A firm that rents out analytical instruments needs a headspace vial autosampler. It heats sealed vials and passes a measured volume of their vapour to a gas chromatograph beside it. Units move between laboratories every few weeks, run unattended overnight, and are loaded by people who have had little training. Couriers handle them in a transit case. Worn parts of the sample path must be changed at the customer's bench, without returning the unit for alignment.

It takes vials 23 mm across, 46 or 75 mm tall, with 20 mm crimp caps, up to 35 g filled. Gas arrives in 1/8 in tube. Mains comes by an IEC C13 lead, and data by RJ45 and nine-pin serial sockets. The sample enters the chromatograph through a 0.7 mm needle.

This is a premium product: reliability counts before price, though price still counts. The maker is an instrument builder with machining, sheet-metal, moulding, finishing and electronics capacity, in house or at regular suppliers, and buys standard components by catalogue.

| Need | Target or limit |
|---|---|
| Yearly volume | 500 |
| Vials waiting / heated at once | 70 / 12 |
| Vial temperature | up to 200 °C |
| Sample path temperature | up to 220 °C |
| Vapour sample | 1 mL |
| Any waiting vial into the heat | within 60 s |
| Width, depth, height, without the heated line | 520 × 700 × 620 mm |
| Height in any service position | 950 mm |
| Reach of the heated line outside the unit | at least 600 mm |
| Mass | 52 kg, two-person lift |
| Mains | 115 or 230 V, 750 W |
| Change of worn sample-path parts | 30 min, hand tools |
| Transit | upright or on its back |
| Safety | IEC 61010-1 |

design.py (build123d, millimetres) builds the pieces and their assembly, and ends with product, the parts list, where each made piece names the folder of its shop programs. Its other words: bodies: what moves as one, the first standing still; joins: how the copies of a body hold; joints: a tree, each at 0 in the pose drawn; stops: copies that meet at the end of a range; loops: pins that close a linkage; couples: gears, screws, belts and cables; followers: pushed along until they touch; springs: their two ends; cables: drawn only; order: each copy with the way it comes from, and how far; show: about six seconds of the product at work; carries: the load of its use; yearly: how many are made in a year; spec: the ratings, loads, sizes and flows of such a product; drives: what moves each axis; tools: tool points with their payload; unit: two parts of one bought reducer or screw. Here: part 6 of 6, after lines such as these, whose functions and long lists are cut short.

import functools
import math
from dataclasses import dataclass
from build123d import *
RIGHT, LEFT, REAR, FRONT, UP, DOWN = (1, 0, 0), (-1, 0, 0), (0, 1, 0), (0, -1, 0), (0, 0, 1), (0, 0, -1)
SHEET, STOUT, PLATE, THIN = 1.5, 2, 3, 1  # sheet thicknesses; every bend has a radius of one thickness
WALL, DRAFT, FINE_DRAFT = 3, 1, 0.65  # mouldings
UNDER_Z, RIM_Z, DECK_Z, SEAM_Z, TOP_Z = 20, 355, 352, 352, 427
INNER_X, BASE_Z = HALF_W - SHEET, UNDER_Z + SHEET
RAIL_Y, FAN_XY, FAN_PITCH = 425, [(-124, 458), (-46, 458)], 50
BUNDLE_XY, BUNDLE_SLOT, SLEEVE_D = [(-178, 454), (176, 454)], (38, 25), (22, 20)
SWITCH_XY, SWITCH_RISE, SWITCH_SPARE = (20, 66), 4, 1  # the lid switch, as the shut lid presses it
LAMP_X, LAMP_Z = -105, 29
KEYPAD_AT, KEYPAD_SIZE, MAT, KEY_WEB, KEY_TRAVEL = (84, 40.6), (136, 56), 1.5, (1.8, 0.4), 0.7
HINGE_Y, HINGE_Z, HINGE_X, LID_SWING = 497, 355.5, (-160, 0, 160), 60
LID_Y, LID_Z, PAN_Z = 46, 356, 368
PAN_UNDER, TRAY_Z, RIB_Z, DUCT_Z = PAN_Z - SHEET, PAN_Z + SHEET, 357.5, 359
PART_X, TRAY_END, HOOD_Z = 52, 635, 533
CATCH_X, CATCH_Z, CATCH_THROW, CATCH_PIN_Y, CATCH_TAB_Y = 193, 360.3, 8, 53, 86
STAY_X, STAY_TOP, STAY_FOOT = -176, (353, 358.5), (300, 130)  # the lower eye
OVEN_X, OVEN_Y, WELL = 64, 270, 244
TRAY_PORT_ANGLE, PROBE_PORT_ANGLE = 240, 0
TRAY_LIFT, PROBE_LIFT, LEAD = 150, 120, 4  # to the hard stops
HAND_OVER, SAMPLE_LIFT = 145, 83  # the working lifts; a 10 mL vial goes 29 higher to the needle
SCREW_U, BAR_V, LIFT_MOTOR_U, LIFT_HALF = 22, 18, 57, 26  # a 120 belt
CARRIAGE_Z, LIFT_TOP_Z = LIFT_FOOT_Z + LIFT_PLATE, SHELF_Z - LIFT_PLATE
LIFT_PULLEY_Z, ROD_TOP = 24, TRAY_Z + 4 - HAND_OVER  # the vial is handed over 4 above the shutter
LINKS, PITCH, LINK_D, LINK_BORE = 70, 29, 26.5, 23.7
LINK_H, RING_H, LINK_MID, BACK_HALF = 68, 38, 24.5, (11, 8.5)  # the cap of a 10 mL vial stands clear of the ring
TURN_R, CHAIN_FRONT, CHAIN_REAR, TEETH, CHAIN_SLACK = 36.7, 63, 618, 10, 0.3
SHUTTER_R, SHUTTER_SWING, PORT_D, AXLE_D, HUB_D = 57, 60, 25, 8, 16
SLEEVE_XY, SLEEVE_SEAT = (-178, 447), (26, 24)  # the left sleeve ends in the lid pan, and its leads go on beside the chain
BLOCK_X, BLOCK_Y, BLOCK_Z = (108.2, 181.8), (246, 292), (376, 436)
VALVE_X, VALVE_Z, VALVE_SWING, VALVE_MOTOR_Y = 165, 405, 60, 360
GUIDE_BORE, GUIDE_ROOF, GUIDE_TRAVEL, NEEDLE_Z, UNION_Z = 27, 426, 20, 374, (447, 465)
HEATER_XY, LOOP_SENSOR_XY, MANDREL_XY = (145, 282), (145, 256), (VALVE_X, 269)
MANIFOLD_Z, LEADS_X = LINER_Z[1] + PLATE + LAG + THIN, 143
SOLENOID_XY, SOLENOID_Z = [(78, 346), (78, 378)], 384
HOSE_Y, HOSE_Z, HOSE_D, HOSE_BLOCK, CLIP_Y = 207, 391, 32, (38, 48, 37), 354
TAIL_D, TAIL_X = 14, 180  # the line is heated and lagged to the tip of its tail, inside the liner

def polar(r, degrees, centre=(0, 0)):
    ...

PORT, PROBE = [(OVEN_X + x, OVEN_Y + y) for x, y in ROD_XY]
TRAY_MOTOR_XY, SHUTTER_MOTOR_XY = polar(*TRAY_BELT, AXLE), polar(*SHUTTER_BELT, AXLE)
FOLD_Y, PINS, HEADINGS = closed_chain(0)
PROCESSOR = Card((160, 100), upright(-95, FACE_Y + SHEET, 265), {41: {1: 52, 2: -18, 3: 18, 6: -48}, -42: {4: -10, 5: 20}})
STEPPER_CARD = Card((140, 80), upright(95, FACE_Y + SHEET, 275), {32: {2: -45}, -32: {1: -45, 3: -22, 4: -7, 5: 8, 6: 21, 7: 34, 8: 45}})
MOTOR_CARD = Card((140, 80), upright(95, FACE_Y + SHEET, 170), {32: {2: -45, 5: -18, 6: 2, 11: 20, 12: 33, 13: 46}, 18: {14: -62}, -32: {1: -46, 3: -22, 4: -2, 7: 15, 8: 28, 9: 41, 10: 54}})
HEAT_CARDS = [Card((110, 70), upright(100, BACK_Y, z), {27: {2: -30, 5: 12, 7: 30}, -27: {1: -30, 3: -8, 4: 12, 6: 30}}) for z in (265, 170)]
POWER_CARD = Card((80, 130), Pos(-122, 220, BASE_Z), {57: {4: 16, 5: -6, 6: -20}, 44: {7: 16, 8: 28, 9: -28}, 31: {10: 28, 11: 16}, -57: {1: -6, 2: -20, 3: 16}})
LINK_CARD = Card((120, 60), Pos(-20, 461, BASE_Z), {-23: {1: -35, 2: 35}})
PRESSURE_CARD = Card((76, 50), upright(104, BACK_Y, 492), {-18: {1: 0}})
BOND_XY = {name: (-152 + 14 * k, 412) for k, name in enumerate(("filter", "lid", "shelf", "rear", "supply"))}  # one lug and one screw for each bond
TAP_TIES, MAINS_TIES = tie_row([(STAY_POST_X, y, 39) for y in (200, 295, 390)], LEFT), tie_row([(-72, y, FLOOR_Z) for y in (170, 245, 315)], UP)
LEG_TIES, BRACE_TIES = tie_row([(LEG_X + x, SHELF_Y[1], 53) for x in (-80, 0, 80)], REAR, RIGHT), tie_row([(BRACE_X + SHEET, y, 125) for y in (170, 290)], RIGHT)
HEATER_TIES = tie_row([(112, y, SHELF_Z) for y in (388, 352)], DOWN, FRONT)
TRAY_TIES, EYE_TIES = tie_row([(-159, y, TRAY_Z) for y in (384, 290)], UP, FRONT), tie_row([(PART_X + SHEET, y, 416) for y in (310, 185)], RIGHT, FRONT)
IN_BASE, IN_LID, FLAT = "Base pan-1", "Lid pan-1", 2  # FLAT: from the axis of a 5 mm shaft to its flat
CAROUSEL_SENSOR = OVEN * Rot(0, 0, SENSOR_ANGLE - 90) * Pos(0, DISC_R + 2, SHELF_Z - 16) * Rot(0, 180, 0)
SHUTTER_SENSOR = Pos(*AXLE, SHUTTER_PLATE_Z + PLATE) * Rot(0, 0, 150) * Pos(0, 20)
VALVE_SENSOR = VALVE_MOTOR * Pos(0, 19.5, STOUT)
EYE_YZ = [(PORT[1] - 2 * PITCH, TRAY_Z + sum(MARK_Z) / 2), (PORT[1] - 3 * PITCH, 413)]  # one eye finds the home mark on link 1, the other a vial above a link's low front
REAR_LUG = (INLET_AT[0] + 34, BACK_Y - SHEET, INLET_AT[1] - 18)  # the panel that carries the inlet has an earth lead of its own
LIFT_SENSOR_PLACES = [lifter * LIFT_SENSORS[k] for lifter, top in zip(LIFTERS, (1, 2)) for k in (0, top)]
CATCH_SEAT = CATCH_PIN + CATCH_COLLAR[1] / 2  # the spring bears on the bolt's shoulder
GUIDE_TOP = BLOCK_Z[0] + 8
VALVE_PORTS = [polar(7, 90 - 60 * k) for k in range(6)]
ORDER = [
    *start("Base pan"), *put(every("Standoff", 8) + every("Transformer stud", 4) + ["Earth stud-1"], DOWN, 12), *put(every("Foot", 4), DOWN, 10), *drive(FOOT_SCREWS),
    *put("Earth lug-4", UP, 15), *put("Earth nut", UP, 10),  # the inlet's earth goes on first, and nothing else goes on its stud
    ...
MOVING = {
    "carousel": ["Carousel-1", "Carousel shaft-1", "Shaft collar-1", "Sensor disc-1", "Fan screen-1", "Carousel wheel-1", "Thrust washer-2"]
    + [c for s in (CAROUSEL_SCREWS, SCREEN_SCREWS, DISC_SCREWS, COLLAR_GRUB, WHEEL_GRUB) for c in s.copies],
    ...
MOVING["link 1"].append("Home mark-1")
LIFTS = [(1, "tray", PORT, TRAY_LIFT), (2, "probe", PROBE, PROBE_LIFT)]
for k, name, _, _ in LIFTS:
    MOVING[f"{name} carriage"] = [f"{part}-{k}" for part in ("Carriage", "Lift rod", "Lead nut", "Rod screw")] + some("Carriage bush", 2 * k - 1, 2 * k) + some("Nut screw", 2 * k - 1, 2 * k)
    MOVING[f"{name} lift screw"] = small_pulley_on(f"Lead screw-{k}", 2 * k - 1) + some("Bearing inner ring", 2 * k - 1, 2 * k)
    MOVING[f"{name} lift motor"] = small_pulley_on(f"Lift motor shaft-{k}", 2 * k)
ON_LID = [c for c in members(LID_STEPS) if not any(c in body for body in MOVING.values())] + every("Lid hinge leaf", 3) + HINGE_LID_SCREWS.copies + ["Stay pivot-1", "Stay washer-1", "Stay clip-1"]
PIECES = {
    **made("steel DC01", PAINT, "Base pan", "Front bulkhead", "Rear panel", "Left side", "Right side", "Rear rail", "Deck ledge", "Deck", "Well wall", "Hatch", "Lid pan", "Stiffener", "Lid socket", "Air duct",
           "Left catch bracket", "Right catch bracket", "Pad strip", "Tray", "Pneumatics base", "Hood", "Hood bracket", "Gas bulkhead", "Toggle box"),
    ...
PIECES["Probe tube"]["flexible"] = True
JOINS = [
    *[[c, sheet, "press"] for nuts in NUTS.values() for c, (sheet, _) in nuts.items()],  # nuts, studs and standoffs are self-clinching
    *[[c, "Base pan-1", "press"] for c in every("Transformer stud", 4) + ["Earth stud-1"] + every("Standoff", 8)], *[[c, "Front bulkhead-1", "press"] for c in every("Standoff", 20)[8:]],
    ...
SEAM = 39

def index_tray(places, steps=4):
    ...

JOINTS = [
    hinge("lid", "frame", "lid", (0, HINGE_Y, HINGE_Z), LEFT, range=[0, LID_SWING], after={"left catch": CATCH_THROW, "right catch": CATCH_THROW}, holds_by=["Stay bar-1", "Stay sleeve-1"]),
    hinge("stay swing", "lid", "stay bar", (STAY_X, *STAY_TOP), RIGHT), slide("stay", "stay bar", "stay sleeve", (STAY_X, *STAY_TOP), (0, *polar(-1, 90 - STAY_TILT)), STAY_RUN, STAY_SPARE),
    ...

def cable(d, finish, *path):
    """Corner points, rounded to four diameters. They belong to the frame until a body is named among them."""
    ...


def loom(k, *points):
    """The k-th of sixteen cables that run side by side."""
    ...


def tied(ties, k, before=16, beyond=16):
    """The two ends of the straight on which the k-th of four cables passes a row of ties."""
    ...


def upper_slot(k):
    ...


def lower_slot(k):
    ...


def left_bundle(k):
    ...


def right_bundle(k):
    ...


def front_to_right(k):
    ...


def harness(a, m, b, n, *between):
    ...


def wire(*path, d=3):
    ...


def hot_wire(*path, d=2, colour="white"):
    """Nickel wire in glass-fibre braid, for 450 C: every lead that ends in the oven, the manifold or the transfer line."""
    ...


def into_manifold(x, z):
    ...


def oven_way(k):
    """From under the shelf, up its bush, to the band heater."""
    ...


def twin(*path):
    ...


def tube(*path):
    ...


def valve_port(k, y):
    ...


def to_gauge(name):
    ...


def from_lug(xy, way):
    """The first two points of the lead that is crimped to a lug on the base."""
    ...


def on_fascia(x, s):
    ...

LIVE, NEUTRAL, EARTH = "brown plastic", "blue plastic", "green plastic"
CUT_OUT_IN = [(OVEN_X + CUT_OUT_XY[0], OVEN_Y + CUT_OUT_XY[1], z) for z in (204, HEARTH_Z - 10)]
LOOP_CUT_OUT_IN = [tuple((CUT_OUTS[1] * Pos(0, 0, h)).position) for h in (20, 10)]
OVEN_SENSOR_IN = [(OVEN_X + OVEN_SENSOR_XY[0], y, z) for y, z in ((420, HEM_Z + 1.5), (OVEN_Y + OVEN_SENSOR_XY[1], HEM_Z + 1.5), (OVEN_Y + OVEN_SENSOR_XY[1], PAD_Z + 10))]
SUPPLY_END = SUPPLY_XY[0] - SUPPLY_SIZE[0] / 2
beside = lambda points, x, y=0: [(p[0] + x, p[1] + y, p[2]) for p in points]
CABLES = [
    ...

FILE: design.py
    cable(2.5, EARTH, *from_lug(BOND_XY["rear"], 1), (-98, 440, 50), (-96, 478, 54), (REAR_LUG[0], REAR_LUG[1] - 1, REAR_LUG[2] - 4.5)),
    cable(2.5, EARTH, *from_lug(BOND_XY["shelf"], 1), (-120, 424, 64), (-70, 424, 90), (-70, 430, 150), (-70, 430, 221.5), (-70, 404.5, 221.5)),
    cable(2.5, LIVE, (-140, 352.5, 44), (-140, 338, 44), (-156, 338, 62), (-156, 440, 92), (-138, 440, 92), (-138, 460, 92)),  # to the selector, and from it to the two taps
    *[cable(2.5, LIVE, (x, 460, z + 36), (x, 432, z + 36), (-177, 432, z), *tied(TAP_TIES, k)[::-1], (-177, 150, z), (x - 28, 150, z), (x - 28, 134, z)) for k, x, z in ((0, -130, 62), (1, -122, 68))],
    cable(2.5, NEUTRAL, (-120, 352.5, 48), (-120, 333, 48), (-150, 338, 55), (-177, 338, 55), *tied(TAP_TIES[:2], 2)[::-1], (-177, 150, 55), (-166, 150, 55), (-166, 134, 55)),
    *[cable(2.5, pole, (x, 352.5, z), (x, y, z), (-90, y, z), *tied(MAINS_TIES, k, 40, 12)[::-1], (-72, 84, z), (SUPPLY_END, 84, z)) for k, pole, x, y, z in ((1, LIVE, -132, 338, 40), (2, NEUTRAL, -112, 342, 47))],
    cable(2.5, LIVE, (-144, 134, 68), (-144, 148, 60), (-84, 142, 56), *tied(MAINS_TIES, 3, 16, 40), (-68, 426, 53), *tied(LEG_TIES[:2], 1, 20, 16), (100, 430, 70), (100, 436, 47)),
    hot_wire((120, 436, 47), (120, 436, 160), (112, 408, 170), *tied(HEATER_TIES, 0, 14, 17), *beside(CUT_OUT_IN, 0, -3), d=2.5, colour="brown"),
    hot_wire(*beside(CUT_OUT_IN[::-1], 0, 3), *beside(oven_way(0), -3), d=2.5, colour="brown"),
    hot_wire(*beside(oven_way(0)[::-1], 3), *tied(HEATER_TIES[:1], 2, 14, 14)[::-1], (104, 408, 170), (96, 428, 150), *tied(LEG_TIES[:2], 2, 48, 30)[::-1], (-80, 364, 46), (-97, 364, 46), d=2.5, colour="blue"),
    wire((SUPPLY_END, 84, 100), (-84, 84, 100), (-84, 163, 80), *POWER_CARD.lead(1, 49)[::-1], d=5),
    wire((SUPPLY_END, 76, 114), (-168, 76, 114), (-168, 163, 114), *POWER_CARD.lead(2)[::-1], d=5),
    harness(POWER_CARD, 3, MOTOR_CARD, 1, (-96, 150, 70), (-72, 54, 70), (-40, 58, 108), (85.5, 58, 108), (85.5, 13, 108)),
    harness(MOTOR_CARD, 2, STEPPER_CARD, 1), harness(STEPPER_CARD, 2, PROCESSOR, 1),
    harness(POWER_CARD, 4, LINK_CARD, 1, (-106, 296, 62), (-106, 438, 62)), harness(LINK_CARD, 2, HEAT_CARDS[1], 1, (40, 438, 120)),
    harness(HEAT_CARDS[1], 2, HEAT_CARDS[0], 1),
    cable(3, "grey plastic", *HEAT_CARDS[0].lead(2), (120, 450, 280), *right_bundle(6)[1:], (150, 456, 462), *PRESSURE_CARD.lead(1)[::-1]),
    *[wire(*POWER_CARD.lead(n, 60), (-114, 326, z), (-114, 440, z), (20, 448, z), *card.lead(3, 36)[::-1], d=4) for n, card, z in ((5, HEAT_CARDS[0], 112), (6, HEAT_CARDS[1], 104))],
    *[core for n, (x, y) in zip((7, 8), FAN_XY) for core in twin(*POWER_CARD.lead(n, 120), (-124, 430, 190), (x, y - 8, 300), (x, y - 8, 328.5))],
    *twin(*POWER_CARD.lead(9, 110), (-110, 100, 141), (-110, 100, 290), (*SWITCH_XY, 290), (*SWITCH_XY, DECK_Z - SHEET - 24)),
    *twin(*POWER_CARD.lead(10, 100), (-95, 110, 185), (-95, 13, 185), *PROCESSOR.lead(5)[::-1]),
    *twin(*POWER_CARD.lead(11, 100), (-87, 110, 185), (-87, 13, 185), *MOTOR_CARD.lead(14)[::-1]),
    cable(2, "grey plastic", *PROCESSOR.lead(2, 10), (-113, 26, 362), *on_fascia(-113, 34)[::-1]),
    *twin(*PROCESSOR.lead(6, 10), (-124, 26, 335), (-124, 26, 362), *on_fascia(-124, 34)[::-1]),
    cable(2, "grey plastic", *PROCESSOR.lead(3, 10), (-77, 26, 362), (60, 28, 366), *on_fascia(KEYPAD_AT[0], KEYPAD_AT[1])[::-1]),
    *twin(*PROCESSOR.lead(4, 8), (LAMP_X, 25, LAMP_Z), (LAMP_X, WALL + 4, LAMP_Z)),
    *[wire(*MOTOR_CARD.lead(3 + k), *lower_slot(k), (x, y - LIFT_MOTOR_U, 146), (x, y - LIFT_MOTOR_U, CARRIAGE_Z + 72)) for k, (x, y) in enumerate((PORT, PROBE))],
    *[wire(*MOTOR_CARD.lead(7 + k), *lower_slot(2 + k), *[(place * Pos(0, y, 7)).position for y in (30, 7)], d=2.5) for k, place in enumerate(LIFT_SENSOR_PLACES)],
    wire(*STEPPER_CARD.lead(3), *upper_slot(10), (-14, 100, 142), (-20, 134, 130), *tied(BRACE_TIES, 0), (-14, 317, 142), (5.7, 328.7, 142)),
    wire(*STEPPER_CARD.lead(5), *upper_slot(9), (-20, 108, 150), (-24, 132, 122), *tied(BRACE_TIES, 2), (-20, 310, 108), (124, 304, 108), *[(CAROUSEL_SENSOR * Pos(0, y, 7)).position for y in (30, 7)], d=2.5),
    wire(*MOTOR_CARD.lead(5), *left_bundle(0), (-126, 166, 500), (TRAY_MOTOR_XY[0] - 14, 166, 502)),
    wire(*STEPPER_CARD.lead(4), *left_bundle(1), (-126, 230, 497), (SHUTTER_MOTOR_XY[0] - 21.1, 230, 497)),
    wire(*STEPPER_CARD.lead(6), *left_bundle(2), (-122, 194, 478), (-60, 194, 474), (-40, 180, 473), (SHUTTER_SENSOR * Pos(0, 7, 8)).position, d=2.5),
    wire(*MOTOR_CARD.lead(6), *front_to_right(0), (VALVE_X, 428, 440), (VALVE_X, 428, VALVE_Z + 14)),
    wire(*MOTOR_CARD.lead(13), *front_to_right(5), (174, 400, 450), *[(VALVE_SENSOR * Pos(0, y, 7)).position for y in (26, 7)], d=2.5),
    *[wire(*MOTOR_CARD.lead(11 + k), *front_to_right(1 + k), (150, 430, 444 + 4 * k), (76 + 4 * k, 400, 444 + 4 * k), (62, 345, 444 + 4 * k), *tied(EYE_TIES, 2 * k, 16, 12),
           (78, y, 416 - 8 * (1 - k)), *[(78, y, z)] * (1 - k), (PART_X + SHEET + 10, y, z), d=2.5)
      for k, (y, z) in enumerate(EYE_YZ)],
    *[wire(*STEPPER_CARD.lead(7 + k), *front_to_right(3 + k), (150, 420, 436), (104, y, 438), (104, y, 418), (x + 11, y, 418), d=2.5) for k, (x, y) in enumerate(SOLENOID_XY)],
    hot_wire(*beside(HEAT_CARDS[0].lead(4), -2), *right_bundle(7), *into_manifold(-3, 441), (LEADS_X - 3, 226, 441), *beside(LOOP_CUT_OUT_IN, -3)),
    hot_wire("lid", *beside(LOOP_CUT_OUT_IN[::-1], 3), (LEADS_X, 230, 445), (LEADS_X + 1, HEATER_XY[1] - 1.5, 445), (LEADS_X + 1, HEATER_XY[1] - 1.5, BLOCK_Z[1] + 2)),
    hot_wire(*beside(HEAT_CARDS[0].lead(4), 2), *right_bundle(8), *into_manifold(3, 445), (LEADS_X + 3, HEATER_XY[1] + 1.5, 445), (LEADS_X + 3, HEATER_XY[1] + 1.5, BLOCK_Z[1] + 2)),
    hot_wire(*HEAT_CARDS[0].lead(6), *right_bundle(9), *into_manifold(3, 449), (*LOOP_SENSOR_XY, 449), (*LOOP_SENSOR_XY, BLOCK_Z[1] + 3)),
    *[hot_wire(*HEAT_CARDS[0].lead(n), *right_bundle(k)[1:], (INNER_X - 2.7, 420, z + 20), (INNER_X - 2.7, 330, z), (INNER_X - 2.7, y, z), (INNER_X - 2.7, y, HOSE_Z + TAIL_D / 2 - 0.3))
      for n, k, y, z in ((5, 10, HOSE_Y + 2, 412), (7, 11, HOSE_Y - 2, 416))],
    wire(*HEAT_CARDS[1].lead(4), (110, 462, 70), (110, 462, 47)),
    hot_wire(*HEAT_CARDS[1].lead(6, 30), *loom(13, (*BUNDLE_XY[1], 160)), *right_bundle(13)[1:3], (174.4, 458.8, 361), (170, 420, 361), *OVEN_SENSOR_IN),
    hot_wire(*HEAT_CARDS[1].lead(7, 44), (100, 432, 160), (40, 390, 160), *oven_way(2)),
    wire(*HEAT_CARDS[1].lead(5, 30), (100, 440, 134), (OVEN_X + 16, 400, 134), (OVEN_X + 16, 330, 134), (OVEN_X + 9, OVEN_Y + 26.5, 134)),
    # Woven sleeves cover both bundles between the rail and the lid
    *[cable(d, "black fabric", (*xy, 300), (*xy, 335), "lid", *end) for xy, d, end in zip(BUNDLE_XY, SLEEVE_D, ([(*SLEEVE_XY, PAN_Z)], [(*BUNDLE_XY[1], 380)]))],
    # Carrier gas: inlet, flow controller, mode toggle, tee with its pressure sensor, valve, transfer line
    tube((125, 473, 448), (125, 462, 448), (150, 428, 456), (167, 428, 458), (167, 428, 473.5)),
    tube((183, 428, 473.5), (183, 428, 452), (124, 438, 452), (124, 438, 420)), tube((125, 473, 418), (125, 460, 418), (124, 446, 412)),
    tube((124, 430, 412), (124, 414, 412), (112, 402, 400), (112, 402, 375.5), (122, 402, 375.5)),
    tube((130, 407, 375.5), (130, 416, 375.5), (140, 416, 460), *to_gauge("carrier")),
    tube((138, 402, 375.5), (144, 402, 380), (138, 360, 425), *into_manifold(-1, 452), (LEADS_X - 1, 212, 452), (171, 210, 436), *valve_port(1, 210)[::-1]),
    tube(*valve_port(2, HOSE_Y), (VALVE_X + VALVE_PORTS[2][0], HOSE_Y, HOSE_Z), (TAIL_X, HOSE_Y, HOSE_Z)),
    # Vial pressure: inlet, regulator, mode toggle, tee with its pressure sensor, restrictor, solenoid, tee, valve; from that tee the vent solenoid and the vent
    tube((85, 473, 448), (85, 464, 448), (100, 464, 458), (167, 466, 458), (167, 466, 473.5)),
    tube((183, 466, 473.5), (183, 466, 454), (88, 446, 456), (88, 438, 440), (88, 438, 420)), tube((85, 473, 418), (85, 460, 418), (88, 446, 412)),
    tube((88, 430, 412), (88, 410, 412), (112, 392, 400), (112, 378, 375.5), (122, 378, 375.5)),
    tube((130, 383, 375.5), (130, 391, 375.5), (106, 412, 430), (94, 420, 490), *to_gauge("vial")),
    tube((130, 373, 375.5), (130, 355, 375.5)), tube((123, 348, 378), (114, 352, 385), (108, 378, 395), (93, 378, 395)),
    tube((63, 378, 395), (57, 378, 395), (57, 362, 404), (116, 362, 404), (116, 318, 384), (122, 318, 376)),
    tube((130, 323, 375.5), (130, 334, 378), (110, 346, 395), (93, 346, 395)),
    tube((63, 346, 395), (57, 346, 395), (57, 400, 414), (57, 463, 400), (150, 463, 400), (150, 473, 400)),
    tube((138, 318, 375.5), (146, 318, 375.5), *into_manifold(-3, 448), (LEADS_X - 3, 214, 448), (159, 214, 428), *valve_port(5, 214)[::-1]),
    # The legs of the loop
    tube(*valve_port(0, 216), (VALVE_X, 216, 454), (VALVE_X, MANDREL_XY[1] - 15.6, 454)),
    tube(*valve_port(3, 202), (178, 202, 420), (178, 236, 442), (*polar(15.6, -45, MANDREL_XY), 442))]

product = {
    "name": "Headspace vial autosampler", "yearly": 500, "pieces": PIECES,
    "bodies": {"frame": [], "lid": ON_LID, **MOVING}, "joins": JOINS, "joints": JOINTS,
    "stops": [{"joint": "lid", "at": 0, "between": ["Lid pan-1", "Lid post-1"]}, {"joint": "lid", "at": LID_SWING, "between": ["Quadrant-1", "Lid buffer-1"]}],
    "loops": [{"between": ["stay sleeve", "frame"], "at": [STAY_X, *STAY_FOOT], "axis": RIGHT},
              {"between": [f"link {SEAM}", f"link {SEAM + 1}"], "at": [*PINS[SEAM - 1], TRAY_Z + LINK_MID], "axis": UP}],

    "couples": [
        {"follows": "chain", "drive": "tray", "ratio": PITCH * TEETH / 360, "between": ["Vial link-1", "Sprocket-2"]},
        {"follows": "tray motor", "drive": "tray", "between": ["Small pulley-6", "Tray pulley-1"], "belt": "Tray belt-1"},
        {"follows": "shutter motor", "drive": "shutter", "between": ["Small pulley-7", "Shutter pulley-1"], "belt": "Shutter belt-1"},
        {"follows": "carousel motor", "drive": "carousel", "between": ["Small pulley-5", "Carousel wheel-1"], "belt": "Carousel belt-1"},
        *[couple for k, name, _, _ in LIFTS for couple in (
            {"follows": f"{name} lift screw", "drive": f"{name} lifter", "ratio": -360 / LEAD, "between": [f"Lead screw-{k}", f"Lead nut-{k}"], "unit": True},
            {"follows": f"{name} lift motor", "drive": f"{name} lift screw", "between": [f"Small pulley-{2 * k}", f"Small pulley-{2 * k - 1}"], "belt": f"Lift belt-{k}"})]],
    "followers": [{"joint": "vial", "between": ["Vial-1", "Lift rod-1", "Lift rod-2"], "toward": -1}, {"joint": "needle guide", "between": ["Needle guide-1", "Vial-1"], "toward": -1},
                  {"joint": "lid switch", "between": ["Switch plunger-1", IN_LID], "toward": 1}],
    "springs": [{"copy": "Guide spring-1", "from": ["needle guide", [*PROBE, GUIDE_TOP]], "to": ["lid", [*PROBE, GUIDE_ROOF]]},
                *[{"copy": f"Catch spring-{k}", "from": [f"{side} catch", [s * CATCH_X, LID_Y + SHEET + CATCH_SEAT, CATCH_Z]], "to": ["lid", [s * CATCH_X, CATCH_TAB_Y, CATCH_Z]]}
                  for k, s, side in ((1, -1, "left"), (2, 1, "right"))]],
    "drives": [
        {"joint": "tray", "by": ["Gearmotor-1", "Gearmotor shaft-1"], "rated": 0.8, "peak": 1.2, "speed": 60},  # held down by its driver, so that the chain pulls 26 N at most
        {"joint": "shutter", "by": ["Stepper motor-2", "Stepper shaft-2"], "rated": 0.25, "peak": 0.45, "speed": 90},
        {"joint": "carousel", "by": ["Stepper motor-1", "Stepper shaft-1"], "rated": 0.38, "peak": 0.68, "speed": 180},
        {"joint": "oven fan", "by": ["Fan motor-1", "Fan shaft-1"], "rated": 0.03, "peak": 0.06, "speed": 15600},
        *[{"joint": f"{name} lifter", "by": [f"Lift motor-{k}", f"Lift motor shaft-{k}"], "rated": 50, "peak": 100, "speed": 40} for k, name, _, _ in LIFTS],
        {"joint": "valve", "by": ["Gearmotor-2", "Gearmotor shaft-2"], "rated": 1, "peak": 2, "speed": 150}],
    "tools": [{"on": f"Lift rod-{k}", "at": [*xy, ROD_TOP], "payload_kg": 0.035} for k, _, xy, _ in LIFTS],
    "carries": [{"on": ["Tray-1"], "newtons": 25}],  # 70 filled vials
    "cables": CABLES, "order": ORDER,
    "show": [
        *index_tray(2), {"move": {"shutter": SHUTTER_SWING}, "seconds": 0.2}, {"move": {"tray lifter": HAND_OVER}, "seconds": 0.6}, {"move": {"tray lifter": 0}, "seconds": 0.6},
        {"move": {"shutter": 0}, "seconds": 0.2}, {"move": {"carousel": PROBE_PORT_ANGLE + 360 - TRAY_PORT_ANGLE, "oven fan": 1080}, "seconds": 0.6},
        {"move": {"probe lifter": SAMPLE_LIFT}, "seconds": 0.4}, {"move": {"valve": VALVE_SWING}, "seconds": 0.2}, {"move": {"probe lifter": 0, "valve": 0}, "seconds": 0.4},
        {"move": {"left catch": CATCH_THROW, "right catch": CATCH_THROW}, "seconds": 0.2}, {"move": {"lid": 45}, "seconds": 1.2}, {"move": {"lid": 0}, "seconds": 1.2},
        {"move": {"left catch": 0, "right catch": 0}, "seconds": 0.2}],
    "spec": {"size": [None, TRAY_END, 555], "grams": 46300, "volts": 230, "watts": 750, "hot": {"Band heater-1": 240, "Cartridge heater-1": 250, "Heater relay-1": 50},
             "work": [{"drive": "lid", "by": "arm", "out": "lid", "travel": LID_SWING}]}}
